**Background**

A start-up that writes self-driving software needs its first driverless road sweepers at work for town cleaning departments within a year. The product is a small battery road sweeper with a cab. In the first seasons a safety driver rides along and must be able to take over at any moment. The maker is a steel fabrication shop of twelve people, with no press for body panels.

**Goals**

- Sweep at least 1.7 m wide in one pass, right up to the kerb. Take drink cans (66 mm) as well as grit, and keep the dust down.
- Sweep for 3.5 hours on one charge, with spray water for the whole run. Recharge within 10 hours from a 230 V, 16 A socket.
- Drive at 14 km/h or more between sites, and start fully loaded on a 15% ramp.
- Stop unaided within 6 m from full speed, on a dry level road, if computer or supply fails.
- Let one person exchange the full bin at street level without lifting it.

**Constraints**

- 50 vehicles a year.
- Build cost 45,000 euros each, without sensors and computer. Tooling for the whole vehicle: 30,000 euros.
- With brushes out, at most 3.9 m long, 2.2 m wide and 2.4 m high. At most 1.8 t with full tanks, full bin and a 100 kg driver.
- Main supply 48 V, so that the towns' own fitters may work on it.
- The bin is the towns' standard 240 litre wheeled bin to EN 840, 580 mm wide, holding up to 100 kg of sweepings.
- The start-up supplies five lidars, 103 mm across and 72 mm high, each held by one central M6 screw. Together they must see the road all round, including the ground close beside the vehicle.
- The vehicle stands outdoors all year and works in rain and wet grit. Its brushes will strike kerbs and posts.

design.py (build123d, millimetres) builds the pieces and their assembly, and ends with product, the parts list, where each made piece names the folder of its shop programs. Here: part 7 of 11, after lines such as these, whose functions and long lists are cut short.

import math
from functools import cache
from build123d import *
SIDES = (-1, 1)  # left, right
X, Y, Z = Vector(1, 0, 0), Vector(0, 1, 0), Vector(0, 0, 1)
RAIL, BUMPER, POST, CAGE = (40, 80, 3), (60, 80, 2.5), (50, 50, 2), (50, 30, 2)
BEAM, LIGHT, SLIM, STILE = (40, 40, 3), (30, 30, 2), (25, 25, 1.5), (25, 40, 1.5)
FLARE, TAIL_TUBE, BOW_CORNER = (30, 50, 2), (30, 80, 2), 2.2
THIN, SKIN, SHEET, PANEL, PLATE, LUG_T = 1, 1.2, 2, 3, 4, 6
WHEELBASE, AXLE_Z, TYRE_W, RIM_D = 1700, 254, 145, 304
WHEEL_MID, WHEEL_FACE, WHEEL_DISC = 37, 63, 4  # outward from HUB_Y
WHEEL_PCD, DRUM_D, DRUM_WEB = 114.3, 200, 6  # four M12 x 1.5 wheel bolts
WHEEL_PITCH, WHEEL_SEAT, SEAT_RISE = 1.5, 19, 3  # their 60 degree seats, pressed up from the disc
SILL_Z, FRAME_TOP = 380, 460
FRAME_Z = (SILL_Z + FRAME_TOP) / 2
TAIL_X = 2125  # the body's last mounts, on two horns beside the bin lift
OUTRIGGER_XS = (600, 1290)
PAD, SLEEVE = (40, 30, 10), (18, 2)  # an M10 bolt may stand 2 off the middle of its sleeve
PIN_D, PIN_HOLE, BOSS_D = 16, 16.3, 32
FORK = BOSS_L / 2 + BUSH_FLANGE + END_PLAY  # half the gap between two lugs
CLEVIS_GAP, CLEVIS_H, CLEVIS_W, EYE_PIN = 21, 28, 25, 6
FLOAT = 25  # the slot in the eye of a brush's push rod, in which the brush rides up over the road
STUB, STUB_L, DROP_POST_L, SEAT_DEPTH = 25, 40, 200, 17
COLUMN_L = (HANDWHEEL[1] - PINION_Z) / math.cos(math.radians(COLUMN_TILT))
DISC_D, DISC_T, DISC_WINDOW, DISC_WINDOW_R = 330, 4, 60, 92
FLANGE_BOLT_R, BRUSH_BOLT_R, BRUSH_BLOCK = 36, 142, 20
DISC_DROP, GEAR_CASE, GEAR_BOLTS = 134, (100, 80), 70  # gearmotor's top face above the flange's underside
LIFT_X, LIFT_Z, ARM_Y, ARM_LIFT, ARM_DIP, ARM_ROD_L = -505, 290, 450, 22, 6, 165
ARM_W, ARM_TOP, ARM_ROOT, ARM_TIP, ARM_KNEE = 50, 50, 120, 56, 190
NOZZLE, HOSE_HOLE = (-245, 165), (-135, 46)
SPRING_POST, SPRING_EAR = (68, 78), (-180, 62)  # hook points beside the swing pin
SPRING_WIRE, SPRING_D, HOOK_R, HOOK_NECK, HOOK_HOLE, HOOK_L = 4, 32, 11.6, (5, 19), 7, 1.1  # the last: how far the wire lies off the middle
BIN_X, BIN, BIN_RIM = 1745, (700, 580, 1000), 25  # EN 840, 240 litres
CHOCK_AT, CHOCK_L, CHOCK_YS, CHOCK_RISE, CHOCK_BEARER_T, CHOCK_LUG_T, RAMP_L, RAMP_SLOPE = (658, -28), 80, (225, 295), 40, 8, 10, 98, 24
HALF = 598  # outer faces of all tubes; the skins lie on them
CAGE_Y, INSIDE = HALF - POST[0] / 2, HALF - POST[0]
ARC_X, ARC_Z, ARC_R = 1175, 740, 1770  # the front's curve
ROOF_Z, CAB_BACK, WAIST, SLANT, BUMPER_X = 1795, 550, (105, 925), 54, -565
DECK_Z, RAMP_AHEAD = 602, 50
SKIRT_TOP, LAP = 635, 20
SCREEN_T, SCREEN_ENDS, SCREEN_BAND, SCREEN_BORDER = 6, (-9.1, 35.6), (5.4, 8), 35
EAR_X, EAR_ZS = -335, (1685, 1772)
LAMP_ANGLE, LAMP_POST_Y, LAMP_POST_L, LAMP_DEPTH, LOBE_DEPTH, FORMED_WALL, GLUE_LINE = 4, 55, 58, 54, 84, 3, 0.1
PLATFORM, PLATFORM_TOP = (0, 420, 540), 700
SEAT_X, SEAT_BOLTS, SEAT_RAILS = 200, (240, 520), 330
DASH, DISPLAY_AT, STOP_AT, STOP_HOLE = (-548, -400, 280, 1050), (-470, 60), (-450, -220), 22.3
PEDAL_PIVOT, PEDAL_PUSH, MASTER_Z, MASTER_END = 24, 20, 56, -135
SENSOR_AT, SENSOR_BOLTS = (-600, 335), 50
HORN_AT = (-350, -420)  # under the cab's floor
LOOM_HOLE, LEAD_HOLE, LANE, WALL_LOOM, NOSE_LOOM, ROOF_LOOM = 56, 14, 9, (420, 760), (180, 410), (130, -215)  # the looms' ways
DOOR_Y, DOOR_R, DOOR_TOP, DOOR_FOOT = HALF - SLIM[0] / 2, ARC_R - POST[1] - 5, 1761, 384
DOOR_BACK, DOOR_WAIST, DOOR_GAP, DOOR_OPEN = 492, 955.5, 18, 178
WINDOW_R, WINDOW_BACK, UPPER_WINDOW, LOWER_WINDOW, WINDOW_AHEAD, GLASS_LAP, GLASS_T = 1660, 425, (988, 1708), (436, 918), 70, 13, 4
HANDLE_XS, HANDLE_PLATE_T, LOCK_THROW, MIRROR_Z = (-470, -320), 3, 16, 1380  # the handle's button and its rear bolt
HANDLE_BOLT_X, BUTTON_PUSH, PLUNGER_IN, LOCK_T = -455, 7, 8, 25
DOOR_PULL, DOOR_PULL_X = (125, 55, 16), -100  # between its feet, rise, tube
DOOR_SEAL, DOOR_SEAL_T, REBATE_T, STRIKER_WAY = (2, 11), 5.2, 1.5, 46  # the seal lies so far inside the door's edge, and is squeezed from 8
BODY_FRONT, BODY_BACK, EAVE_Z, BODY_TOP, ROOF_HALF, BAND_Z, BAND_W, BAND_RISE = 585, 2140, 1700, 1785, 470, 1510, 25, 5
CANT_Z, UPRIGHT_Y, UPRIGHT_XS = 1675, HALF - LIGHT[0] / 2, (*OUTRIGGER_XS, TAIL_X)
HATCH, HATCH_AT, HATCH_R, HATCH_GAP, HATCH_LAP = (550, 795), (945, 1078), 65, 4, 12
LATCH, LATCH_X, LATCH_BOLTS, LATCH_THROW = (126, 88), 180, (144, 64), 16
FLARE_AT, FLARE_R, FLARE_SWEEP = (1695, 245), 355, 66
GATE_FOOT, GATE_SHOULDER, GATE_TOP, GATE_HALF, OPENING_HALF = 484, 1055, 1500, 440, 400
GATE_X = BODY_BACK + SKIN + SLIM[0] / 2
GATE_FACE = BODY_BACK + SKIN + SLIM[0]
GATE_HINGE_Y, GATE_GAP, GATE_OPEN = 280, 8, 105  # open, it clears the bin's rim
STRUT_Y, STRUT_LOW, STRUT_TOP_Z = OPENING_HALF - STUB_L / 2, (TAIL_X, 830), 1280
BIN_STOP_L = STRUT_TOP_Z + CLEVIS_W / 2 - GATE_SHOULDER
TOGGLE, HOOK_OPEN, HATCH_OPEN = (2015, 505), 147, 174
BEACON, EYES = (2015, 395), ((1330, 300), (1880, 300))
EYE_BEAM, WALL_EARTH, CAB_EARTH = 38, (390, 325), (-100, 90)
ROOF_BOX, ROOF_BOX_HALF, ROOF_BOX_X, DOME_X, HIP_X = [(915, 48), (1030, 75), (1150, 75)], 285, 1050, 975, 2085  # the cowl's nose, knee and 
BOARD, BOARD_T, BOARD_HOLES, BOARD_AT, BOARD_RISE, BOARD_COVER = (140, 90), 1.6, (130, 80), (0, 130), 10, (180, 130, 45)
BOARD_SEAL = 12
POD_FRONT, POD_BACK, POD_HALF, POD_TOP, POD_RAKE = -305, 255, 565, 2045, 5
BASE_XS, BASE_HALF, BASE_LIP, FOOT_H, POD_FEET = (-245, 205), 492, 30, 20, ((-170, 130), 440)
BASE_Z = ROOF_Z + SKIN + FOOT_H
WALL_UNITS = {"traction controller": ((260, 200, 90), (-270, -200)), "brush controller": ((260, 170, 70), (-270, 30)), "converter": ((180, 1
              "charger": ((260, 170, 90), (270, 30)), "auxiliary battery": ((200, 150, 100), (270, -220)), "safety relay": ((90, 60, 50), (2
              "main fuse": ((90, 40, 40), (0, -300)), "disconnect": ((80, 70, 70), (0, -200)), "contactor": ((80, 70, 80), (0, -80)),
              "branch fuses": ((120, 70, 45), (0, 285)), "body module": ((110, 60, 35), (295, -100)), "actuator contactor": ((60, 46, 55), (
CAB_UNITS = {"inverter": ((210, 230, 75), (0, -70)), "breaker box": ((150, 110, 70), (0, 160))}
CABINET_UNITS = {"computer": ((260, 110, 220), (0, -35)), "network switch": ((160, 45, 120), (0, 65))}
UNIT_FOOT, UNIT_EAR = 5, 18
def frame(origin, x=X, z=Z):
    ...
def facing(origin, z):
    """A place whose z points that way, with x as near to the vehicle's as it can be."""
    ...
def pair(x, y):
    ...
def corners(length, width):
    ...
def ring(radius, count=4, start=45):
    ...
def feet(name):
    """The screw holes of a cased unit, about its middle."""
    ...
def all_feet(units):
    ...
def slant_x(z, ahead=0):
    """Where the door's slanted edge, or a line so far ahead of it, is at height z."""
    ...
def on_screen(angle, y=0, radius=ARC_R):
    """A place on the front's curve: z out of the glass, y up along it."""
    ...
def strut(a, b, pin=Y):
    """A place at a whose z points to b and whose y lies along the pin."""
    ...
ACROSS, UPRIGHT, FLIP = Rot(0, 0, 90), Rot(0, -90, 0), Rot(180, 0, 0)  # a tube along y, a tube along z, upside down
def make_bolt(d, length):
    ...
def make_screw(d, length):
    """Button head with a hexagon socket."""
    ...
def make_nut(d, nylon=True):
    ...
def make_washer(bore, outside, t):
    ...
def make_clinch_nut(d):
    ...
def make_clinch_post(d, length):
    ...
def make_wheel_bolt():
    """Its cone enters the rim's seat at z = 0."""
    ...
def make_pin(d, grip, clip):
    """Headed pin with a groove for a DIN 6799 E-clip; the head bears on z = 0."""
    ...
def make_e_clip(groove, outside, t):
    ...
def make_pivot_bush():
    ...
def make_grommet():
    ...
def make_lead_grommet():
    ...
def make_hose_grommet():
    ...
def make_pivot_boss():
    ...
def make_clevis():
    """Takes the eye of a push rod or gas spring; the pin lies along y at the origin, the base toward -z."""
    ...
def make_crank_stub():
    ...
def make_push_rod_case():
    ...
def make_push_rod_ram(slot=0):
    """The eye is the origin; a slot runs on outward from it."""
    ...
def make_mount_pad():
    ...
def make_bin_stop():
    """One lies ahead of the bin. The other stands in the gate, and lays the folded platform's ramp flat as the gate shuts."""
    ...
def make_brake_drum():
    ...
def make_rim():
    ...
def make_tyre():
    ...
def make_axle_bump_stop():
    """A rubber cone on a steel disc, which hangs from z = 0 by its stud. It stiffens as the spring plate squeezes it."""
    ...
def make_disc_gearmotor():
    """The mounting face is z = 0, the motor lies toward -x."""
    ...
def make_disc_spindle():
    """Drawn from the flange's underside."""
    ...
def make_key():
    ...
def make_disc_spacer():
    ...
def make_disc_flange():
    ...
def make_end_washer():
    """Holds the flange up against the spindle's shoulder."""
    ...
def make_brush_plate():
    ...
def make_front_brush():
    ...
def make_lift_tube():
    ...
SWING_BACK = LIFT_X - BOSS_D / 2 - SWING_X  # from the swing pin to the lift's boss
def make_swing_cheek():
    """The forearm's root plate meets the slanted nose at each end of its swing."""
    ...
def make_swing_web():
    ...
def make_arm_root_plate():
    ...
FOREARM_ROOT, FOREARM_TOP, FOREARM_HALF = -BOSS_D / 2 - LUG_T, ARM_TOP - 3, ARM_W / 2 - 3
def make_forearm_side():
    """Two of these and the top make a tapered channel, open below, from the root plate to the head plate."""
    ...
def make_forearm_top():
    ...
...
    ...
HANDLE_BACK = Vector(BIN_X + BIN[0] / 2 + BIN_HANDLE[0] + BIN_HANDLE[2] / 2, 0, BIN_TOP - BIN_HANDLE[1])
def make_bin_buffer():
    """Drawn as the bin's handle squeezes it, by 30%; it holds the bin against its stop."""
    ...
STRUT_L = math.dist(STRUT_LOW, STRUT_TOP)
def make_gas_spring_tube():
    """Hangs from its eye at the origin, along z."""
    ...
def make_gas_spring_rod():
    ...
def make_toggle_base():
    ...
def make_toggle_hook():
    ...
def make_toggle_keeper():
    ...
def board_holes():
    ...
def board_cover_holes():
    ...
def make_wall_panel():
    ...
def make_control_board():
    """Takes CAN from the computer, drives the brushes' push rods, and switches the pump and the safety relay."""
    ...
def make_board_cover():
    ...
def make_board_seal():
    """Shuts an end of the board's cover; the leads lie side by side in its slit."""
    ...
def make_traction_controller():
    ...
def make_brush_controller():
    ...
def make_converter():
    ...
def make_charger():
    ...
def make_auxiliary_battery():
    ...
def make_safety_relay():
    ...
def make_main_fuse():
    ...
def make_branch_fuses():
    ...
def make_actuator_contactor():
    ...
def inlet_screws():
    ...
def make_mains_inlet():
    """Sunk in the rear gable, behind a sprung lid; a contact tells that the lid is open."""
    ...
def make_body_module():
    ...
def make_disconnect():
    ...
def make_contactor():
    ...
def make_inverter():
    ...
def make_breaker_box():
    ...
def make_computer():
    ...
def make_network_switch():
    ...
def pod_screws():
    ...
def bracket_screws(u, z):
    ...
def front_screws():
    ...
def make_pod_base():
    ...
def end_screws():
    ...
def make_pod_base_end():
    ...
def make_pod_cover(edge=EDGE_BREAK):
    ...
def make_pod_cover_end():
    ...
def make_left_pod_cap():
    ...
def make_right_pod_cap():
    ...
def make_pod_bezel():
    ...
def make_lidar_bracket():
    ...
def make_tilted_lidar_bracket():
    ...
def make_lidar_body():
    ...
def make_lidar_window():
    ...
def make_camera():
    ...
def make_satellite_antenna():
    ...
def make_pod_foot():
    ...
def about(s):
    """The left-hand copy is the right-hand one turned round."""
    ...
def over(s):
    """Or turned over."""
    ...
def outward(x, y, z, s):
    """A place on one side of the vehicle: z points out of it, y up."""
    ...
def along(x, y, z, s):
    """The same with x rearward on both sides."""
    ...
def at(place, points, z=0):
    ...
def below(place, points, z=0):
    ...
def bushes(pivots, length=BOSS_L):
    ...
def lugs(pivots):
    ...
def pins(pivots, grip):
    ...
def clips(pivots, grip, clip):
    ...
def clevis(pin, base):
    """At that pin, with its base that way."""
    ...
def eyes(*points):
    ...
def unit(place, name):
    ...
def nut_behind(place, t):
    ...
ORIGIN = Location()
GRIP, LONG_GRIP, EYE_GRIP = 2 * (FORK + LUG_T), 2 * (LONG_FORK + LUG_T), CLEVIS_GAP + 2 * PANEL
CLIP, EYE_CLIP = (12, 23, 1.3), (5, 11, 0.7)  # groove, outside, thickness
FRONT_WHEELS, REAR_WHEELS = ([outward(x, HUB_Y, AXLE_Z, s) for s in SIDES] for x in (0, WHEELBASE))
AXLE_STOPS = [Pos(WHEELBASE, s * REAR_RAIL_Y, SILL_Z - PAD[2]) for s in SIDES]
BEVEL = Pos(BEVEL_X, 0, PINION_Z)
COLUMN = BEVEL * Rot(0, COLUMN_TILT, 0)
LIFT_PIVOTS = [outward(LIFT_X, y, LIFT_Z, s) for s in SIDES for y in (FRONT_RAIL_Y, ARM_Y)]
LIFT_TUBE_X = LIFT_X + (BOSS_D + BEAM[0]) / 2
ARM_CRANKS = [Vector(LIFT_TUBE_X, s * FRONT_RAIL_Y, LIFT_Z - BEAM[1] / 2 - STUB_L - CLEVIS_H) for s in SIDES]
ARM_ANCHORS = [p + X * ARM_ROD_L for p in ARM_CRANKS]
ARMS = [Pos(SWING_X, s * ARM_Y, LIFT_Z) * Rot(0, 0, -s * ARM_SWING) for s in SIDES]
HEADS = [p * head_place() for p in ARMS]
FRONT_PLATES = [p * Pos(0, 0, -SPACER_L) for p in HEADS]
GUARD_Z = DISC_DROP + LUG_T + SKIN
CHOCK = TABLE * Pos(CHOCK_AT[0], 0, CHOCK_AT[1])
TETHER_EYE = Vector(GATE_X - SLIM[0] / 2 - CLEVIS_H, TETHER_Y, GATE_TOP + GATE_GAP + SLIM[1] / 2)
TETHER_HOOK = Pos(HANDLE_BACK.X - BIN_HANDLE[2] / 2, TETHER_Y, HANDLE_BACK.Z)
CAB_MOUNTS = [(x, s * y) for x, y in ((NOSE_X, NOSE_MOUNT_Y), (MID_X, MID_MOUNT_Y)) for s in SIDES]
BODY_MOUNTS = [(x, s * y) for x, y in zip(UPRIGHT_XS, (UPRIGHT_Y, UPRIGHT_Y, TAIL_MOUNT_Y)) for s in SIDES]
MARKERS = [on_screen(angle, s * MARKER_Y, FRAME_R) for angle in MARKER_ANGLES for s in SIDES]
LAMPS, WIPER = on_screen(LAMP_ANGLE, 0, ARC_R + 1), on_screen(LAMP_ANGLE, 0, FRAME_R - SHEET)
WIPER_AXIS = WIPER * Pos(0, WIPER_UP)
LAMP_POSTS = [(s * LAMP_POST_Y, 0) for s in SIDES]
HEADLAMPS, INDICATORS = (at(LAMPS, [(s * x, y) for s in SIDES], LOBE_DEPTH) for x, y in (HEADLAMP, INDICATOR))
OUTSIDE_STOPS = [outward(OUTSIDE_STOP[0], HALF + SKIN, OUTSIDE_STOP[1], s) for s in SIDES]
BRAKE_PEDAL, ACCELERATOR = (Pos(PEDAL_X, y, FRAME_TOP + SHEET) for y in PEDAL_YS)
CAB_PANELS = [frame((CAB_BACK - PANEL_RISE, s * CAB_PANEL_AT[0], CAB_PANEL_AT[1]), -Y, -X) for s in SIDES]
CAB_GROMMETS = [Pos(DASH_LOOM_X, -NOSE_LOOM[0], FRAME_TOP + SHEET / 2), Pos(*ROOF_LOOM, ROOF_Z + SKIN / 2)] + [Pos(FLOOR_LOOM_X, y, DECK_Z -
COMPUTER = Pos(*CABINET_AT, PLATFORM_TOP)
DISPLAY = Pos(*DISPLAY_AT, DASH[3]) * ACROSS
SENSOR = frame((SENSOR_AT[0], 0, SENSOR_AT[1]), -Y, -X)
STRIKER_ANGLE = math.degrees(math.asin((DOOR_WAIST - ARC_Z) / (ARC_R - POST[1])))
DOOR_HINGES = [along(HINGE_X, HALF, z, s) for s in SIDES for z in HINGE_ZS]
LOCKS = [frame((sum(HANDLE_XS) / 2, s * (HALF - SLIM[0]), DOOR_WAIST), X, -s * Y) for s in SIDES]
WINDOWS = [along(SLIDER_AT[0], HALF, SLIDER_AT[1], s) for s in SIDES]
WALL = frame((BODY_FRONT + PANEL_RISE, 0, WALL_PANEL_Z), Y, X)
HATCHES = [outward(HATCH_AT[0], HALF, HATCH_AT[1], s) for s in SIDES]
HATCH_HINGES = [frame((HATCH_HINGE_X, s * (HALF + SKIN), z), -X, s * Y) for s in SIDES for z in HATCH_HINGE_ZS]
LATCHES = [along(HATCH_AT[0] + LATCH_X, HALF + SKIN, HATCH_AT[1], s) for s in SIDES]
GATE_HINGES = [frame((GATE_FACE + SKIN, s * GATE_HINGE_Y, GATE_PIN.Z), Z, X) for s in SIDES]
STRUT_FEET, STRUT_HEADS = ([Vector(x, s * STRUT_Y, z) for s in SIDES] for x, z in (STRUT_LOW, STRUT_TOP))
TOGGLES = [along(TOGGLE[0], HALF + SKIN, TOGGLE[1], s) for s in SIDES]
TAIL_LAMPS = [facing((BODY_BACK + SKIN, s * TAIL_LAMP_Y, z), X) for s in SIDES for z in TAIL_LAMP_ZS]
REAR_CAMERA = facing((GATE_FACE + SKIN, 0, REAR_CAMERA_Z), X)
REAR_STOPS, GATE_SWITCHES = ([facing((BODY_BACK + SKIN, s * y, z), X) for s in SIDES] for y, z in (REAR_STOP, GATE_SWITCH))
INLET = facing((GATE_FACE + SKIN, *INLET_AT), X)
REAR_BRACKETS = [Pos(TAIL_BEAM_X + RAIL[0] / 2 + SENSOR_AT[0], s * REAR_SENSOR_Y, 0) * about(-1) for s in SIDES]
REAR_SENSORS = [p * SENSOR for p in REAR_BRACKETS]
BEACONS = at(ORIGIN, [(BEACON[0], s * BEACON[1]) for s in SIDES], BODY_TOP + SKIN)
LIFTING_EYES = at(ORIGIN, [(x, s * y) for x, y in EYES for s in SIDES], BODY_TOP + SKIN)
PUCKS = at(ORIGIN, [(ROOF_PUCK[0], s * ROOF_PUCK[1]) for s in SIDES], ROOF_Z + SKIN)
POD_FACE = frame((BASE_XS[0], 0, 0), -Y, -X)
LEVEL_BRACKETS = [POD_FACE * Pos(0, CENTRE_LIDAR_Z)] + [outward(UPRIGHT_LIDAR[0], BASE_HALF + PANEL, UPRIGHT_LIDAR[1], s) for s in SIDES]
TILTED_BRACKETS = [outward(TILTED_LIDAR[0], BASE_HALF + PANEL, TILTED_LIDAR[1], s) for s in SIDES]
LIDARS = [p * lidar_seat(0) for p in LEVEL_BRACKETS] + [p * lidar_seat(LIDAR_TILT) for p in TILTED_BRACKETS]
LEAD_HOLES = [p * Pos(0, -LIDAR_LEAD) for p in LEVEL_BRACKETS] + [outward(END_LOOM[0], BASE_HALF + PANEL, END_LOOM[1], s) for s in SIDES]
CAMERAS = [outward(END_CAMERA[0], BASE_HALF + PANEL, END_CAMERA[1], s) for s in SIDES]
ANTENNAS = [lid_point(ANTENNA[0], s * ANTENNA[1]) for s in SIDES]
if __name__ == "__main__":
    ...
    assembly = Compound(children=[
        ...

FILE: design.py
        *[p * make_sensor_bracket() for p in REAR_BRACKETS],  # Sensor bracket
        *[p * make_bumper_sensor() for p in REAR_SENSORS],  # Bumper sensor
        *[p * make_bolt(6, 12) for place in REAR_SENSORS for p in below(place, pair(SENSOR_BOLTS / 2, 0), -PANEL)],  # Bolt M6x12

        # Cab
        ORIGIN * make_cab_floor(),  # Cab floor-1
        *[Pos(0, s * (INSIDE - RAIL[0] / 2), FRAME_Z) * make_door_sill() for s in SIDES],  # Door sill
        Pos(BUMPER_X, 0, FRAME_Z) * ACROSS * make_bumper(),  # Bumper-1
        *[Pos(BUMPER_X, s * (INSIDE - PANEL / 2), FRAME_Z) * make_bumper_cap() for s in SIDES],  # Bumper cap
        *[ARC * Pos(0, s * CAGE_Y, 0) * make_front_pillar() for s in SIDES],  # Front pillar
        *[Pos(PILLAR_X, s * CAGE_Y, 0) * UPRIGHT * make_rear_pillar() for s in SIDES],  # Rear pillar
        *[Pos(WAIST[0], s * CAGE_Y, WAIST[1]) * Rot(0, -SLANT, 0) * make_slant_rail() for s in SIDES],  # Slant rail
        *[Pos(0, s * CAGE_Y, WAIST[1]) * make_waist_rail() for s in SIDES],  # Waist rail
        *[Pos(0, s * CAGE_Y, DECK_Z - CAGE[1] / 2) * make_arch_rail() for s in SIDES],  # Arch rail
        *[Pos(0, s * CAGE_Y, RAIL_Z) * make_roof_rail() for s in SIDES],  # Roof rail
        *[Pos(0, s * (REBATE_Y + REBATE_T / 2), 0) * make_door_rebate() for s in SIDES],  # Door rebate
        *[Pos(0, s * (INSIDE + REBATE_Y) / 2, THRESHOLD_Z) * make_threshold() for s in SIDES],  # Threshold
        *[Pos(x, 0, z) * ACROSS * make_cab_header() for x, z in ((PILLAR_X, DECK_Z - SHEET - CAGE[1] / 2), (PILLAR_X, RAIL_Z), (0, RAIL_Z))],  # Cab header
        on_screen(SCREEN_ENDS[1], 0, ARC_R - CAGE[0] / 2) * Pos(0, CAGE[1] / 2, 0) * Rot(90, 0, 0) * make_cab_header(),  # Cab header-4
        *[p * make_mount_pad() for p in at(ORIGIN, CAB_MOUNTS[2:], FRAME_TOP + PAD[2] / 2)],  # Mount pad
        ORIGIN * make_seat_box(),  # Seat box-1
        *[p * make_mount_pad() for p in at(ORIGIN, seat_bolts(), PLATFORM_TOP - PANEL - PAD[2] / 2)],  # Mount pad
        *[p * make_clinch_nut(6) for p in below(ORIGIN, platform_screws(), PLATFORM_TOP - PANEL)],  # Clinch nut M6
        Pos(CAB_BACK + THIN / 2, 0, 0) * make_cab_wall(),  # Cab wall-1
        *[p * make_cab_panel() for p in CAB_PANELS],  # Cab panel
        *[p * make_clinch_nut(6) for p in below(CAB_PANELS[0], all_feet(CAB_UNITS) + [CAB_EARTH], -SHEET) + below(unit(CAB_PANELS[1], "inverter"), BRACKET_FEET, -SHEET)],  # Clinch nut M6
        Pos(0, 0, ROOF_Z + SKIN / 2) * make_cab_roof(),  # Cab roof-1
        *[Pos(0, s * (HALF + SKIN / 2), 0) * make_cab_quarter() for s in SIDES],  # Cab quarter
        *[Pos(0, s * (HALF + SKIN / 2), 0) * make_cab_sill() for s in SIDES],  # Cab sill
        *[ARC * Pos(0, s * (INSIDE - SCREEN_BORDER / 2), 0) * make_screen_side_strip() for s in SIDES],  # Screen side strip
        *[on_screen(end - s * math.degrees(SCREEN_BORDER / 2 / (FRAME_R - SHEET)), 0, FRAME_R - SHEET / 2 - 0.1) * make_screen_cross_strip() for s, end in zip(SIDES, SCREEN_ENDS)],  # Screen cross strip

        ARC * make_screen_band(),  # Screen band-1
        *[p * Pos(0, 0, LUG_T / 2) * Rot(*turn) * make_marker_plate() for p, turn in zip(MARKERS, ((0, 0, 0), (0, 180, 0), (180, 0, 0), (0, 0, 180)))],  # Marker plate
        *[Pos(0, s * CAGE_Y + k * (EAR_HALF - SHEET / 2), 0) * make_mirror_cheek() for s in SIDES for k in SIDES],  # Mirror cheek
        *[Pos(EAR_X, s * CAGE_Y, 0) * make_mirror_seat() for s in SIDES],  # Mirror seat
        *[on_screen(STRIKER_ANGLE, s * (HALF - SLIM[0] - 0.7 - LUG_T / 2), ARC_R - POST[1] - 0.1) * frame((0, 0, 0), Y, -X) * make_striker() for s in SIDES],  # Striker
        ORIGIN * make_dash(),  # Dash-1
        *[p * make_clinch_nut(6) for p in below(ORIGIN, dash_screws(), DASH[3] - PANEL)],  # Clinch nut M6
        ORIGIN * make_sensor_bracket(),  # Sensor bracket-3
        *[p * make_grommet() for p in CAB_GROMMETS],  # Grommet
        ARC * make_windscreen(),  # Windscreen-1
        *[p * Pos(0, 0, LUG_T) * make_amber_lamp() for p in MARKERS],  # Amber lamp
        *[p * FLIP * make_nut(8) for p in MARKERS],  # Lock nut M8
        WIPER * make_wiper_motor(),  # Wiper motor-1
        WIPER_AXIS * make_wiper_spindle(),  # Wiper spindle-1
        *[p * make_standoff(6, LAMP_POST_L, 12) for p in at(WIPER, LAMP_POSTS, SHEET)],  # Lamp post
        LAMPS * make_lamp_housing(),  # Lamp housing-1
        *[p * make_headlamp() for p in HEADLAMPS],  # Headlamp
        *[p * make_amber_lamp() for p in INDICATORS],  # Amber lamp
        *[nut_behind(p, FORMED_WALL) * make_nut(8) for p in HEADLAMPS + INDICATORS],  # Lock nut M8
        *[p * make_washer(6.4, 18, 1.6) for p in at(LAMPS, LAMP_POSTS, LAMP_DEPTH)],  # Large washer M6
        *[p * make_bolt(6, 12) for p in at(LAMPS, LAMP_POSTS, LAMP_DEPTH + 1.6)],  # Bolt M6x12
        ARC * make_wiper_arm(),  # Wiper arm-1
        WIPER_AXIS * Pos(0, 0, 88) * make_nut(8),  # Lock nut M8-33
        Pos(*HORN_AT, FRAME_TOP) * FLIP * make_horn(),  # Horn-1
        Pos(*HORN_AT, FRAME_TOP + SHEET) * make_nut(8),  # Lock nut M8-34
        SENSOR * make_bumper_sensor(),  # Bumper sensor-3
        *[p * make_bolt(6, 12) for p in below(SENSOR, [(s * SENSOR_BOLTS / 2, 0) for s in SIDES], -PANEL)],  # Bolt M6x12
        *[p * make_stop_button() for p in OUTSIDE_STOPS],  # Stop button
        *[nut_behind(p, SKIN) * make_stop_button_nut() for p in OUTSIDE_STOPS],  # Stop button nut
        DISPLAY * make_display(),  # Display-1
        Pos(*STOP_AT, DASH[3]) * make_stop_button(),  # Stop button-3
        nut_behind(Pos(*STOP_AT, DASH[3]), PANEL) * make_stop_button_nut(),  # Stop button nut-3
        unit(CAB_PANELS[0], "inverter") * make_inverter(),  # Inverter-1
        unit(CAB_PANELS[0], "breaker box") * make_breaker_box(),  # Breaker box-1
        unit(CAB_PANELS[1], "inverter") * make_extinguisher(),  # Extinguisher-1
        unit(COMPUTER, "computer") * make_computer(),  # Computer-1
        unit(COMPUTER, "network switch") * make_network_switch(),  # Network switch-1
        *[p * make_bolt(6, 12) for place, points in ((DISPLAY, feet("display")), (CAB_PANELS[0], all_feet(CAB_UNITS)), (unit(CAB_PANELS[1], "inverter"), BRACKET_FEET), (COMPUTER, all_feet(CABINET_UNITS))) for p in at(place, points, UNIT_FOOT)],  # Bolt M6x12
        CAB_PANELS[0] * Pos(*CAB_EARTH) * make_washer(6.4, 12, 1.6),  # Washer M6-1
        CAB_PANELS[0] * Pos(*CAB_EARTH, 1.6) * make_bolt(6, 12),  # Bolt M6x12-45
        COMPUTER * make_computer_cover(),  # Computer cover-1
        *[p * make_bolt(6, 12) for p in at(ORIGIN, cabinet_bolts(), PLATFORM_TOP + SHEET)],  # Bolt M6x12
        Pos(SEAT_X, 0, PLATFORM_TOP) * make_seat(),  # Seat-1
        *[p * make_bolt(10, 20) for p in at(ORIGIN, seat_bolts(), PLATFORM_TOP + 6)],  # Bolt M10x20
        *[p * make_satellite_antenna() for p in PUCKS],  # Satellite antenna
        *[nut_behind(p, SKIN) * make_nut(8) for p in PUCKS],  # Lock nut M8
        *[p * make_washer(10.5, 30, 2.5) for p in below(ORIGIN, CAB_MOUNTS[:2], SILL_Z) + at(ORIGIN, CAB_MOUNTS[:2], FRAME_TOP + SHEET)],  # Large washer M10
        *[p * make_bolt(10, 100) for p in below(ORIGIN, CAB_MOUNTS[:2], SILL_Z - 2.5)],  # Bolt M10x100
        *[p * make_nut(10) for p in at(ORIGIN, CAB_MOUNTS[:2], FRAME_TOP + SHEET + 2.5)],  # Lock nut M10
        *[p * make_washer(10.5, 30, 2.5) for p in below(ORIGIN, CAB_MOUNTS[2:], SILL_Z)],  # Large washer M10
        *[p * make_bolt(10, 100) for p in below(ORIGIN, CAB_MOUNTS[2:], SILL_Z - 2.5)],  # Bolt M10x100
        BEVEL * make_steering_column(),  # Steering column-1
        COLUMN * make_column_shaft(),  # Column shaft-1
        BRAKE_PEDAL * make_master_cylinder(),  # Master cylinder-1
        BRAKE_PEDAL * Pos(0, 0, PEDAL_PIVOT) * make_brake_pedal(),  # Brake pedal-1
        ACCELERATOR * make_pedal(),  # Pedal-1
        *[p * make_bolt(8, 25) for p in at(ORIGIN, column_bolts() + pedal_bolts(), FRAME_TOP + SHEET + 6)],  # Bolt M8x25
        *[p * make_nut(8) for p in below(ORIGIN, column_bolts() + pedal_bolts(), FRAME_TOP - LUG_T)],  # Lock nut M8
        COLUMN * Pos(0, 0, COLUMN_L) * make_steering_wheel(),  # Steering wheel-1
        COLUMN * Pos(0, 0, COLUMN_L - 36) * make_nut(12),  # Lock nut M12-1

        # Rear body
        *[Pos(x, s * UPRIGHT_Y, 0) * UPRIGHT * make_body_upright() for x in UPRIGHT_XS for s in SIDES],  # Body upright
        *[Pos(0, s * UPRIGHT_Y, CANT_Z) * make_cant_rail() for s in SIDES],  # Cant rail
        *[Pos(x, 0, CANT_Z) * ACROSS * make_roof_bow() for x in (OUTRIGGER_XS[0], WHEELBASE, TAIL_X)],  # Roof bow
        *[Pos(TAIL_X, s * (OPENING_HALF + LIGHT[0] / 2), 0) * UPRIGHT * make_body_upright() for s in SIDES],  # Body upright
        *[Pos(0, s * UPRIGHT_Y, SKIRT_TOP) * make_body_bottom_rail() for s in SIDES],  # Body bottom rail
        *[p * make_mount_pad() for p in at(ORIGIN, BODY_MOUNTS, FRAME_TOP + PAD[2] / 2)],  # Mount pad
        *[Pos(0, s * (HALF + SKIN / 2), 0) * make_body_side() for s in SIDES],  # Body side
        *[Pos(0, s * (HALF + SKIN / 2), 0) * make_body_sill() for s in SIDES],  # Body sill
        *[Pos(FLARE_AT[0], s * (HALF + SKIN + FLARE[0] / 2), FLARE_AT[1]) * make_arch_flare() for s in SIDES],  # Arch flare
        *[Pos(0, s * (HALF + SKIN + BAND_RISE / 2), BAND_Z + BAND_W / 2) * make_band_strip() for s in SIDES],  # Band strip
        *[Pos(0, s * (HALF + SKIN + LUG_T / 2), 0) * make_quarter_ledge() for s in SIDES],  # Quarter ledge
        *[Pos(0, s * (HALF + SKIN + LUG_T + THIN / 2), 0) * make_quarter_panel() for s in SIDES],  # Quarter panel
        *[Pos(HATCH_AT[0], s * (HALF - SHEET / 2), HATCH_AT[1]) * make_hatch_stop() for s in SIDES],  # Hatch stop
        Pos(BODY_FRONT - THIN / 2, 0, 0) * make_body_front_wall(),  # Body front wall-1
        WALL * make_wall_panel(),  # Wall panel-1
        *[p * make_clinch_nut(6) for p in below(WALL, all_feet(WALL_UNITS) + board_cover_holes() + [WALL_EARTH], -SHEET)],  # Clinch nut M6
        *[p * make_clinch_post(3, BOARD_RISE + SHEET) for p in at(WALL, board_holes(), -SHEET)],  # Board post
        *[Pos(BODY_BACK + SKIN / 2, 0, 0) * about(s) * make_corner_panel() for s in SIDES],  # Corner panel
        Pos(GATE_X, 0, GATE_TOP + GATE_GAP + SLIM[1] / 2) * ACROSS * make_gate_header(),  # Gate header-1
        clevis(TETHER_EYE, X) * make_clevis(),  # Clevis-8
        ORIGIN * make_rear_gable(),  # Rear gable-1
        ORIGIN * make_body_roof(),  # Body roof-1
        *[Pos(x + s * (PAD[1] + PANEL) / 2, 0, 0) * make_eye_beam() for x, _ in EYES for s in SIDES],  # Eye beam
        *[p * Pos(0, 0, -SKIN - PAD[2] / 2) * ACROSS * make_mount_pad() for p in LIFTING_EYES],  # Mount pad
        Pos(ROOF_BOX_X, 0, BODY_TOP + SKIN) * UPRIGHT * make_roof_collar(),  # Roof collar-1
        Pos(0, 0, BODY_TOP + SKIN) * make_roof_box(),  # Roof box-1
        *[Pos(p.X, s * OPENING_HALF, p.Z - CLEVIS_H - STUB / 2) * about(-s) * ACROSS * make_crank_stub() for s, p in zip(SIDES, STRUT_FEET)],  # Crank stub
        *[clevis(p, -Z) * make_clevis() for p in STRUT_FEET],  # Clevis
        *[facing((BODY_FRONT - THIN / 2, y, z), -X) * make_grommet() for y, z in pair(*WALL_LOOM)],  # Grommet
        unit(WALL, "traction controller") * make_traction_controller(),  # Traction controller-1
        unit(WALL, "brush controller") * make_brush_controller(),  # Brush controller-1
        unit(WALL, "converter") * make_converter(),  # Converter-1
        unit(WALL, "charger") * make_charger(),  # Charger-1
        unit(WALL, "auxiliary battery") * make_auxiliary_battery(),  # Auxiliary battery-1
        unit(WALL, "safety relay") * make_safety_relay(),  # Safety relay-1
        unit(WALL, "main fuse") * make_main_fuse(),  # Main fuse-1
        unit(WALL, "disconnect") * make_disconnect(),  # Disconnect-1
        unit(WALL, "contactor") * make_contactor(),  # Contactor-1
        unit(WALL, "branch fuses") * make_branch_fuses(),  # Branch fuses-1
        unit(WALL, "actuator contactor") * make_actuator_contactor(),  # Actuator contactor-1
        unit(WALL, "body module") * make_body_module(),  # Body module-1
        WALL * Pos(*WALL_EARTH) * make_washer(6.4, 12, 1.6),  # Washer M6-2
        WALL * Pos(*WALL_EARTH, 1.6) * make_bolt(6, 12),  # Bolt M6x12-48
        *[p * make_bolt(6, 12) for p in at(WALL, all_feet(WALL_UNITS), UNIT_FOOT)],  # Bolt M6x12
        WALL * Pos(*BOARD_AT, BOARD_RISE) * make_control_board(),  # Control board-1
        *[p * make_screw(3, 6) for p in at(WALL, board_holes(), BOARD_RISE + BOARD_T)],  # Screw M3x6
        WALL * Pos(*BOARD_AT) * make_board_cover(),  # Board cover-1
        *[WALL * Pos(*BOARD_AT) * Pos(0, s * (BOARD_COVER[1] - BOARD_SEAL) / 2) * make_board_seal() for s in SIDES],  # Board seal
        *[p * make_bolt(6, 12) for p in at(WALL, board_cover_holes(), SHEET)],  # Bolt M6x12
        *[p * make_tail_lamp() for p in TAIL_LAMPS[0::3]],  # Reversing lamp
        *[p * make_tail_lamp() for p in TAIL_LAMPS[2::3]],  # Rear indicator
        *[p * make_tail_lamp() for p in TAIL_LAMPS[1::3]],  # Tail lamp
        *[p * make_beacon() for p in BEACONS],  # Beacon
        REAR_CAMERA * make_rear_camera(),  # Rear camera-1
        nut_behind(REAR_CAMERA, SKIN) * make_nut(8),  # Lock nut M8-45
        DOME * make_dome_antenna(),  # Dome antenna-1
        *[nut_behind(p, SKIN) * make_nut(8) for p in (*TAIL_LAMPS, *BEACONS, DOME)],  # Lock nut M8
        INLET * make_mains_inlet(),  # Mains inlet-1
        *[p * make_clinch_nut(5) for p in below(INLET, inlet_screws(), -SKIN)],  # Clinch nut M5
        *[p * make_screw(5, 16) for p in at(INLET, inlet_screws(), PLATE)],  # Screw M5x16
        *[p * make_stop_button() for p in REAR_STOPS],  # Stop button
        *[nut_behind(p, SKIN) * make_stop_button_nut() for p in REAR_STOPS],  # Stop button nut
        *[p * make_guard_sensor() for p in GATE_SWITCHES],  # Guard sensor
        *[nut_behind(p, SKIN) * make_nut(8) for p in GATE_SWITCHES],  # Lock nut M8
        *[p * make_lifting_eye() for p in LIFTING_EYES],  # Lifting eye
        *[p * Pos(0, 0, SKIN / 2) * Rot(0, 90 + 90 * s, 0) * make_hatch() for s, p in zip(SIDES, HATCHES)],  # Hatch
        *[p * make_louvre_slat() for s, place in zip(SIDES, HATCHES) for p in at(place, slat_points(s))],  # Louvre slat
        *[p * make_hatch_hinge_leaf() for p in HATCH_HINGES],  # Hatch hinge leaf
        *[p * make_hatch_hinge_flap() for p in HATCH_HINGES],  # Hatch hinge flap
        *[p * make_screw(5, 8) for place in HATCH_HINGES for p in below(place, hinge_screws(-1), -SKIN)],  # Screw M5x8
        *[p * make_screw(5, 8) for place in HATCH_HINGES for p in below(place, hinge_screws(1), -SKIN)],  # Screw M5x8
        *[p * make_hatch_latch() for p in LATCHES],  # Hatch latch
        *[p * make_latch_bolt() for p in LATCHES],  # Latch bolt
        *[p * make_screw(5, 8) for place in LATCHES for p in at(place, corners(*LATCH_BOLTS))],  # Screw M5x8
        *[p * make_washer(10.5, 30, 2.5) for p in below(ORIGIN, BODY_MOUNTS, SILL_Z)],  # Large washer M10
        *[p * make_bolt(10, 100) for p in below(ORIGIN, BODY_MOUNTS, SILL_Z - 2.5)],  # Bolt M10x100
        Pos(BIN_X, 0, FRAME_TOP + PANEL) * make_wheeled_bin(),  # Wheeled bin-1
        TETHER_HOOK * make_tether_hook(),  # Tether hook-1

        # Tailgate
        Pos(GATE_FACE + SKIN / 2, 0, 0) * make_gate_skin(),  # Gate skin-1
        *[Pos(GATE_X, 0, z) * ACROSS * make_gate_foot_bar() for z in (GATE_FOOT + SLIM[1] / 2, GATE_SHOULDER - SLIM[1] / 2)],  # Gate foot bar
        *[Pos(GATE_X, s * DOOR_Y, 0) * UPRIGHT * make_gate_edge_bar() for s in SIDES],  # Gate edge bar
        *[Pos(GATE_X, s * (GATE_HALF - SLIM[0] / 2), 0) * UPRIGHT * make_gate_stile() for s in SIDES],  # Gate stile
        *[Pos(GATE_X, 0, z) * ACROSS * make_gate_top_bar() for z in (GATE_TOP - SLIM[1] / 2, HANDLE_BACK.Z, STRUT_TOP_Z + (CLEVIS_W + SLIM[1]) / 2)],  # Gate top bar
        Pos(CHOCK.position.X - under_ramp(RAMP_L)[1] + SLIM[0] / 2, 0, GATE_SHOULDER + BIN_STOP_L / 2) * UPRIGHT * make_bin_stop(),  # Bin stop-2
        *[clevis(p, X) * make_clevis() for p in STRUT_HEADS],  # Clevis
        *[along(GATE_X, HALF, TOGGLE[1], s) * make_toggle_keeper() for s in SIDES],  # Toggle keeper
        *[p * make_door_hinge_leaf() for p in GATE_HINGES],  # Door hinge leaf
        *[p * make_door_hinge_flap() for p in GATE_HINGES],  # Door hinge flap
        Pos(GATE_X - SLIM[0] / 2, 0, HANDLE_BACK.Z) * make_bin_buffer(),  # Bin buffer-1
        *[strut(top, foot) * make_gas_spring_tube() for top, foot in zip(STRUT_HEADS, STRUT_FEET)],  # Gas spring tube
        *[strut(top, foot) * Pos(0, 0, STRUT_L) * make_gas_spring_rod() for top, foot in zip(STRUT_HEADS, STRUT_FEET)],  # Gas spring rod
        *[p * FLIP * Pos(0, 0, EYE_GRIP / 2) * make_pin(EYE_PIN, EYE_GRIP, EYE_CLIP) for p in eyes(*STRUT_HEADS)],  # Eye pin
        *[p * make_e_clip(*EYE_CLIP) for p in clips([p * FLIP for p in eyes(*STRUT_HEADS)], EYE_GRIP, EYE_CLIP)],  # E-clip 5
        *[p * FLIP * Pos(0, 0, EYE_GRIP / 2) * make_pin(EYE_PIN, EYE_GRIP, EYE_CLIP) for p in eyes(*STRUT_FEET)],  # Eye pin
        *[p * make_e_clip(*EYE_CLIP) for p in clips([p * FLIP for p in eyes(*STRUT_FEET)], EYE_GRIP, EYE_CLIP)],  # E-clip 5
        *[p * make_toggle_base() for p in TOGGLES],  # Toggle base
        *[p * make_toggle_hook() for p in TOGGLES],  # Toggle hook

        # Sensor pod
        ORIGIN * make_pod_base(),  # Pod base-1
        *[p * make_clinch_nut(5) for p in [nut_behind(p, SHEET + PANEL) for p in pod_screws()] + below(POD_FACE, front_screws(), -PANEL)],  # Clinch nut M5
        *[Pos(0, s * (BASE_HALF + PANEL / 2), 0) * make_pod_base_end() for s in SIDES],  # Pod base end
        *[outward(x, BASE_HALF, z, s) * FLIP * make_clinch_nut(5) for s in SIDES for x, z in end_screws()],  # Clinch nut M5
        *[p * Pos(0, 0, -PANEL / 2) * make_lead_grommet() for p in LEAD_HOLES],  # Lead grommet
        *[p * make_pod_foot() for p in at(ORIGIN, pod_feet(), ROOF_Z + SKIN)],  # Pod foot
        *[p * make_nut(8) for p in at(ORIGIN, pod_feet(), BASE_Z + PANEL)],  # Lock nut M8
        *[p * make_lidar_bracket() for p in LEVEL_BRACKETS],  # Lidar bracket
        *[p * make_tilted_lidar_bracket() for p in TILTED_BRACKETS],  # Tilted lidar bracket
        *[p * make_lidar_body() for p in LIDARS],  # Lidar body
        *[p * make_lidar_window() for p in LIDARS],  # Lidar window
        *[nut_behind(p, PANEL) * make_bolt(6, 12) for p in LIDARS],  # Bolt M6x12
        *[p * make_screw(5, 8) for place in LEVEL_BRACKETS + TILTED_BRACKETS for p in at(place, bracket_screws(0, 0), PANEL)],  # Screw M5x8
        *[p * make_camera() for p in CAMERAS],  # Camera
        *[p * make_bolt(6, 16) for place in CAMERAS for p in at(place, feet("camera"), UNIT_FOOT)],  # Bolt M6x16
        *[p * make_nut(6) for place in CAMERAS for p in below(place, feet("camera"), -PANEL)],  # Lock nut M6
        POD_FACE * Pos(0, 0, GLUE_LINE) * make_pod_bezel(),  # Pod bezel-1
        ORIGIN * make_pod_cover(),  # Pod cover-1

        *[Pos(0, s * (POD_HALF - SHEET / 2), 0) * make_pod_cover_end() for s in SIDES],  # Pod cover end
        outward(0, POD_HALF + GLUE_LINE, 0, -1) * make_left_pod_cap(),  # Left pod cap-1
        outward(0, POD_HALF + GLUE_LINE, 0, 1) * make_right_pod_cap(),  # Right pod cap-1
        *[p * make_satellite_antenna() for p in ANTENNAS],  # Satellite antenna
        *[nut_behind(p, SHEET) * make_nut(8) for p in ANTENNAS],  # Lock nut M8
        *[p * make_screw(5, 8) for p in pod_screws()],  # Screw M5x8
        *[p * make_nut(8) for p in below(ORIGIN, pod_feet(), ROOF_Z)],  # Lock nut M8

        # Doors
        *[Pos(0, s * (HALF + SHEET / 2), 0) * make_door_face() for s in SIDES],  # Door face
        *[ARC * Pos(0, s * DOOR_Y, 0) * make_door_bow() for s in SIDES],  # Door bow
        *[Pos(DOOR_BACK - STILE[1] / 2, s * DOOR_Y, 0) * UPRIGHT * make_door_stile() for s in SIDES],  # Door stile
        *[Pos(0, s * DOOR_Y, DOOR_TOP - SLIM[1] / 2) * make_door_top_bar() for s in SIDES],  # Door top bar
        *[Pos(0, s * DOOR_Y, DOOR_WAIST) * make_door_waist_bar() for s in SIDES],  # Door waist bar
        *[frame((DOOR_PULL_X, s * (HALF - SLIM[0]), DOOR_WAIST), s * X, -s * Y) * make_door_pull() for s in SIDES],  # Door pull
        *[Pos(x, s * DOOR_Y - SLIM[0] / 2, z) * ACROSS * make_door_sleeve() for s in SIDES for x, z in (*HANDLE_HOLES, MIRROR)],  # Door sleeve
        *[Pos(0, s * DOOR_Y, DOOR_FOOT + SLIM[1] / 2) * make_door_foot_bar() for s in SIDES],  # Door foot bar
        *[Pos(slant_x(DOOR_FOOT + SLIM[1], DOOR_GAP + SLIM[1] / 2), s * DOOR_Y, DOOR_FOOT + SLIM[1]) * Rot(0, -SLANT, 0) * make_door_slant_bar() for s in SIDES],  # Door slant bar
        *[Pos(0, s * (HALF - SLIM[0] - DOOR_SEAL_T / 2), 0) * make_door_seal() for s in SIDES],  # Door seal
        *[p * make_door_hinge_leaf() for p in DOOR_HINGES],  # Door hinge leaf
        *[p * make_door_hinge_flap() for p in DOOR_HINGES],  # Door hinge flap
        *[Pos(0, s * (HALF - GLASS_T / 2), 0) * make_door_glass() for s in SIDES],  # Door glass
        *[Pos(0, s * (HALF - GLASS_T / 2), 0) * make_kerb_glass() for s in SIDES],  # Kerb glass
        *[along(MIRROR[0], HALF + SHEET, MIRROR_Z, s) * make_door_mirror() for s in SIDES],  # Door mirror
        *[along(MIRROR[0], HALF - SLIM[0], MIRROR_Z, s) * FLIP * make_screw(6, 35) for s in SIDES],  # Screw M6x35
        *[Pos(0, s * (HALF + SHEET + HANDLE_PLATE_T / 2), 0) * make_handle_plate() for s in SIDES],  # Handle plate
        *[nut_behind(p, DOOR_T) * make_door_handle() for p in LOCKS],  # Door handle
        *[nut_behind(p, DOOR_T) * Pos(-HANDLE_HALF, 0) * make_door_button() for p in LOCKS],  # Door button
        *[p * make_door_lock() for p in LOCKS],  # Door lock
        *[p * make_lock_bolt() for p in LOCKS],  # Lock bolt
        *[p * make_bolt(6, 65) for place in LOCKS for p in at(place, LOCK_BOLTS, LOCK_T)],  # Bolt M6x65
        *[p * make_window_frame() for p in WINDOWS],  # Window frame
        *[p * Pos(-PANE_X, 0, -4) * make_window_seal() for p in WINDOWS],  # Window seal
        *[p * Pos(-PANE_X, 0, -4) * make_window_pane() for p in WINDOWS],  # Window pane
        *[p * Pos(PANE_X, 0, -13) * make_window_pane() for p in WINDOWS],  # Window pane

        # Front arms
        *[Pos(LIFT_TUBE_X, 0, LIFT_Z) * about(s) * ACROSS * make_lift_tube() for s in SIDES],  # Lift tube
        *[p * make_pivot_boss() for p in LIFT_PIVOTS],  # Pivot boss
        *[Pos(p + Z * CLEVIS_H) * UPRIGHT * make_crank_stub() for p in ARM_CRANKS],  # Crank stub
        *[clevis(p, Z) * make_clevis() for p in ARM_CRANKS],  # Clevis
        *[Pos(p.position) * Pos(SWING_BACK - PAD[2] / 2, 0, 0) * make_swing_web() for p in ARMS],  # Swing web
        *[p * make_swing_cheek() for p in lugs(ARMS)],  # Swing cheek
        *[Pos(p.position) * Pos(0, 0, -FORK - LUG_T / 2) * over(s) * make_spring_post() for s, p in zip(SIDES, ARMS)],  # Spring post
        *[p * make_pivot_bush() for p in bushes(LIFT_PIVOTS)],  # Pivot bush
        *[p * Pos(0, 0, FOREARM_TOP - PANEL / 2) * make_forearm_top() for p in ARMS],  # Forearm top
        *[p * Pos(0, s * (FOREARM_HALF - PANEL / 2), 0) * make_forearm_side() for p in ARMS for s in SIDES],  # Forearm side
        *[p * Pos(-(BOSS_D + LUG_T) / 2, 0, ARM_TOP - ARM_ROOT / 2) * make_arm_root_plate() for p in ARMS],  # Arm root plate
        *[p * make_pivot_boss() for p in ARMS],  # Pivot boss
        *[p * make_head_plate() for p in HEADS],  # Head plate
        *[p * Pos(0, 0, -FORK - LUG_T / 2) * over(s) * make_spring_ear() for s, p in zip(SIDES, ARMS)],  # Spring ear
        *[p * Pos(SPRING_EAR[0], 0, -FORK - LUG_T / 2) * make_forearm_tie() for p in ARMS],  # Forearm tie
        *[p * make_pivot_bush() for p in bushes(ARMS)],  # Pivot bush
        *[p * make_pin(PIN_D, GRIP, CLIP) for p in pins([p * about(-1) for p in ARMS], GRIP)],  # Pivot pin
        *[p * make_e_clip(*CLIP) for p in clips([p * about(-1) for p in ARMS], GRIP, CLIP)],  # E-clip 12
        *[frame(a, Z, b - a) * Pos(0, 0, HOOK_L) * make_swing_spring() for a, b in map(swing_hooks, SIDES)],  # Swing spring
        *[p * Pos(0, 0, DISC_DROP) * make_disc_gearmotor() for p in HEADS],  # Disc gearmotor
        *[p * make_disc_spindle() for p in HEADS],  # Disc spindle
        *[p * Pos(0, 0, GUARD_Z) * FLIP * make_drive_guard() for p in HEADS],  # Drive guard
        *[p * make_nozzle_stay() for p in HEADS],  # Nozzle stay
        *[p * Pos(*HOSE_HOLE, GUARD_Z - SKIN / 2) * make_hose_grommet() for p in HEADS],  # Hose grommet
        *[p * nozzle_place() * make_nozzle() for p in HEADS],  # Nozzle
        *[nut_behind(p * nozzle_place(), PANEL) * make_nut(12) for p in HEADS],  # Lock nut M12
        *[p * make_screw(8, 20) for head in HEADS for p in at(head, corners(GEAR_BOLTS, GEAR_BOLTS), GUARD_Z)],  # Screw M8x20
        *[p * make_key() for p in HEADS],  # Key
        *[p * make_disc_flange() for p in HEADS],  # Disc flange
        *[p * Pos(0, 0, -LUG_T / 2) * make_end_washer() for p in HEADS],  # End washer
        *[nut_behind(p, LUG_T) * make_bolt(8, 20) for p in HEADS],  # Bolt M8x20
        *[p * make_disc_spacer() for p in FRONT_PLATES],  # Disc spacer
        *[p * Pos(0, 0, -DISC_T / 2) * make_brush_plate() for p in FRONT_PLATES],  # Brush plate
        *[p * Pos(0, 0, -DISC_T) * make_front_brush() for p in FRONT_PLATES],  # Front brush
        *[p * make_bolt(8, 16) for head in FRONT_PLATES for p in at(head, ring(BRUSH_BOLT_R))],  # Bolt M8x16
        *[p * make_bolt(8, 45) for head in FRONT_PLATES for p in below(head, ring(FLANGE_BOLT_R), -DISC_T)],  # Bolt M8x45
        *[p * make_pin(PIN_D, GRIP, CLIP) for p in pins(LIFT_PIVOTS, GRIP)],  # Pivot pin
        *[p * make_e_clip(*CLIP) for p in clips([p * ACROSS for p in LIFT_PIVOTS], GRIP, CLIP)],  # E-clip 12
        *[strut(a, b, -Y) * make_push_rod_case() for a, b in zip(ARM_ANCHORS, ARM_CRANKS)],  # Push rod case
        *[strut(a, b, -Y) * Pos(0, 0, ARM_ROD_L) * make_push_rod_ram(FLOAT) for a, b in zip(ARM_ANCHORS, ARM_CRANKS)],  # Push rod ram
        *[p * make_pin(EYE_PIN, EYE_GRIP, EYE_CLIP) for p in pins(eyes(*ARM_ANCHORS), EYE_GRIP)],  # Eye pin
        *[p * make_pin(EYE_PIN, EYE_GRIP, EYE_CLIP) for p in pins(eyes(*ARM_CRANKS), EYE_GRIP)],  # Eye pin
        *[p * make_e_clip(*EYE_CLIP) for p in clips(eyes(*ARM_ANCHORS), EYE_GRIP, EYE_CLIP)],  # E-clip 5
        *[p * make_e_clip(*EYE_CLIP) for p in clips(eyes(*ARM_CRANKS), EYE_GRIP, EYE_CLIP)],  # E-clip 5

        # The rear axle's bump stops, on pads welded under the rails
        *[p * Pos(0, 0, PAD[2] / 2) * make_mount_pad() for p in AXLE_STOPS],  # Mount pad
        *[p * make_axle_bump_stop() for p in AXLE_STOPS],  # Axle bump stop

        # Wheels
        *[p * make_brake_drum() for p in FRONT_WHEELS],  # Brake drum
        *[p * make_brake_drum() for p in REAR_WHEELS],  # Brake drum
        *[p * make_rim() for p in FRONT_WHEELS],  # Rim
        *[p * make_tyre() for p in FRONT_WHEELS],  # Tyre
        *[p * make_rim() for p in REAR_WHEELS],  # Rim
        *[p * make_tyre() for p in REAR_WHEELS],  # Tyre
        *[p * make_wheel_bolt() for wheel in FRONT_WHEELS for p in at(wheel, ring(WHEEL_PCD / 2), WHEEL_FACE + WHEEL_DISC + SEAT_RISE)],  # Wheel bolt
        *[p * make_wheel_bolt() for wheel in REAR_WHEELS for p in at(wheel, ring(WHEEL_PCD / 2), WHEEL_FACE + WHEEL_DISC + SEAT_RISE)],  # Wheel bolt
    ])

    def copies(name, *numbers):
        return [f"{name}-{n}" for n in numbers]

    def made(folder, material, finish, threads=()):
        return {"folder": folder, "material": material, "finish": finish} | ({"threads": threads} if threads else {})

    def bought(name, finish, material, grams, threads=()):
        return {"bought": name, "finish": finish, "material": material, "grams": grams} | ({"threads": threads} if threads else {})

    def join(how, copy, *others):
        return [[copy, other, how] for other in others]

    def put(names, *moves, **words):
        """One step of the assembly; each move is the way out from the piece's place."""
        step = {"put": [names] if isinstance(names, str) else names, **words}
        if len(moves) == 1:
            return step | {"from": list(Vector(moves[0]).normalized()), "travel": Vector(moves[0]).length}
        return step | ({"path": [list(Vector(m)) for m in moves]} if moves else {})

    def group(name, *steps):
        return {"group": name, "steps": list(steps)}

    def joint(kind, name, on, place, axis, span=None, **words):
        """Each joint moves the body of its own name."""
        return {"name": name, "type": kind, "on": on, "moves": name, "at": list(Vector(place)), "axis": list(Vector(axis).normalized()), **({"range": span} if span else {}), **words}

    def loop(a, b, place, axis=None):
        return {"between": [a, b], "at": list(Vector(place)), **({"axis": list(axis)} if axis else {"type": "ball"})}

    def drive(name, fixed, moving, rated, peak, speed, brake=False):
        return {"joint": name, "by": [fixed, moving], "rated": rated, "peak": peak, "speed": speed, "brake": brake}

    def stop(name, value, a, b):
        return {"joint": name, "at": value, "between": [a, b]}

    unhooked = {"left hook": HOOK_OPEN, "right hook": HOOK_OPEN}
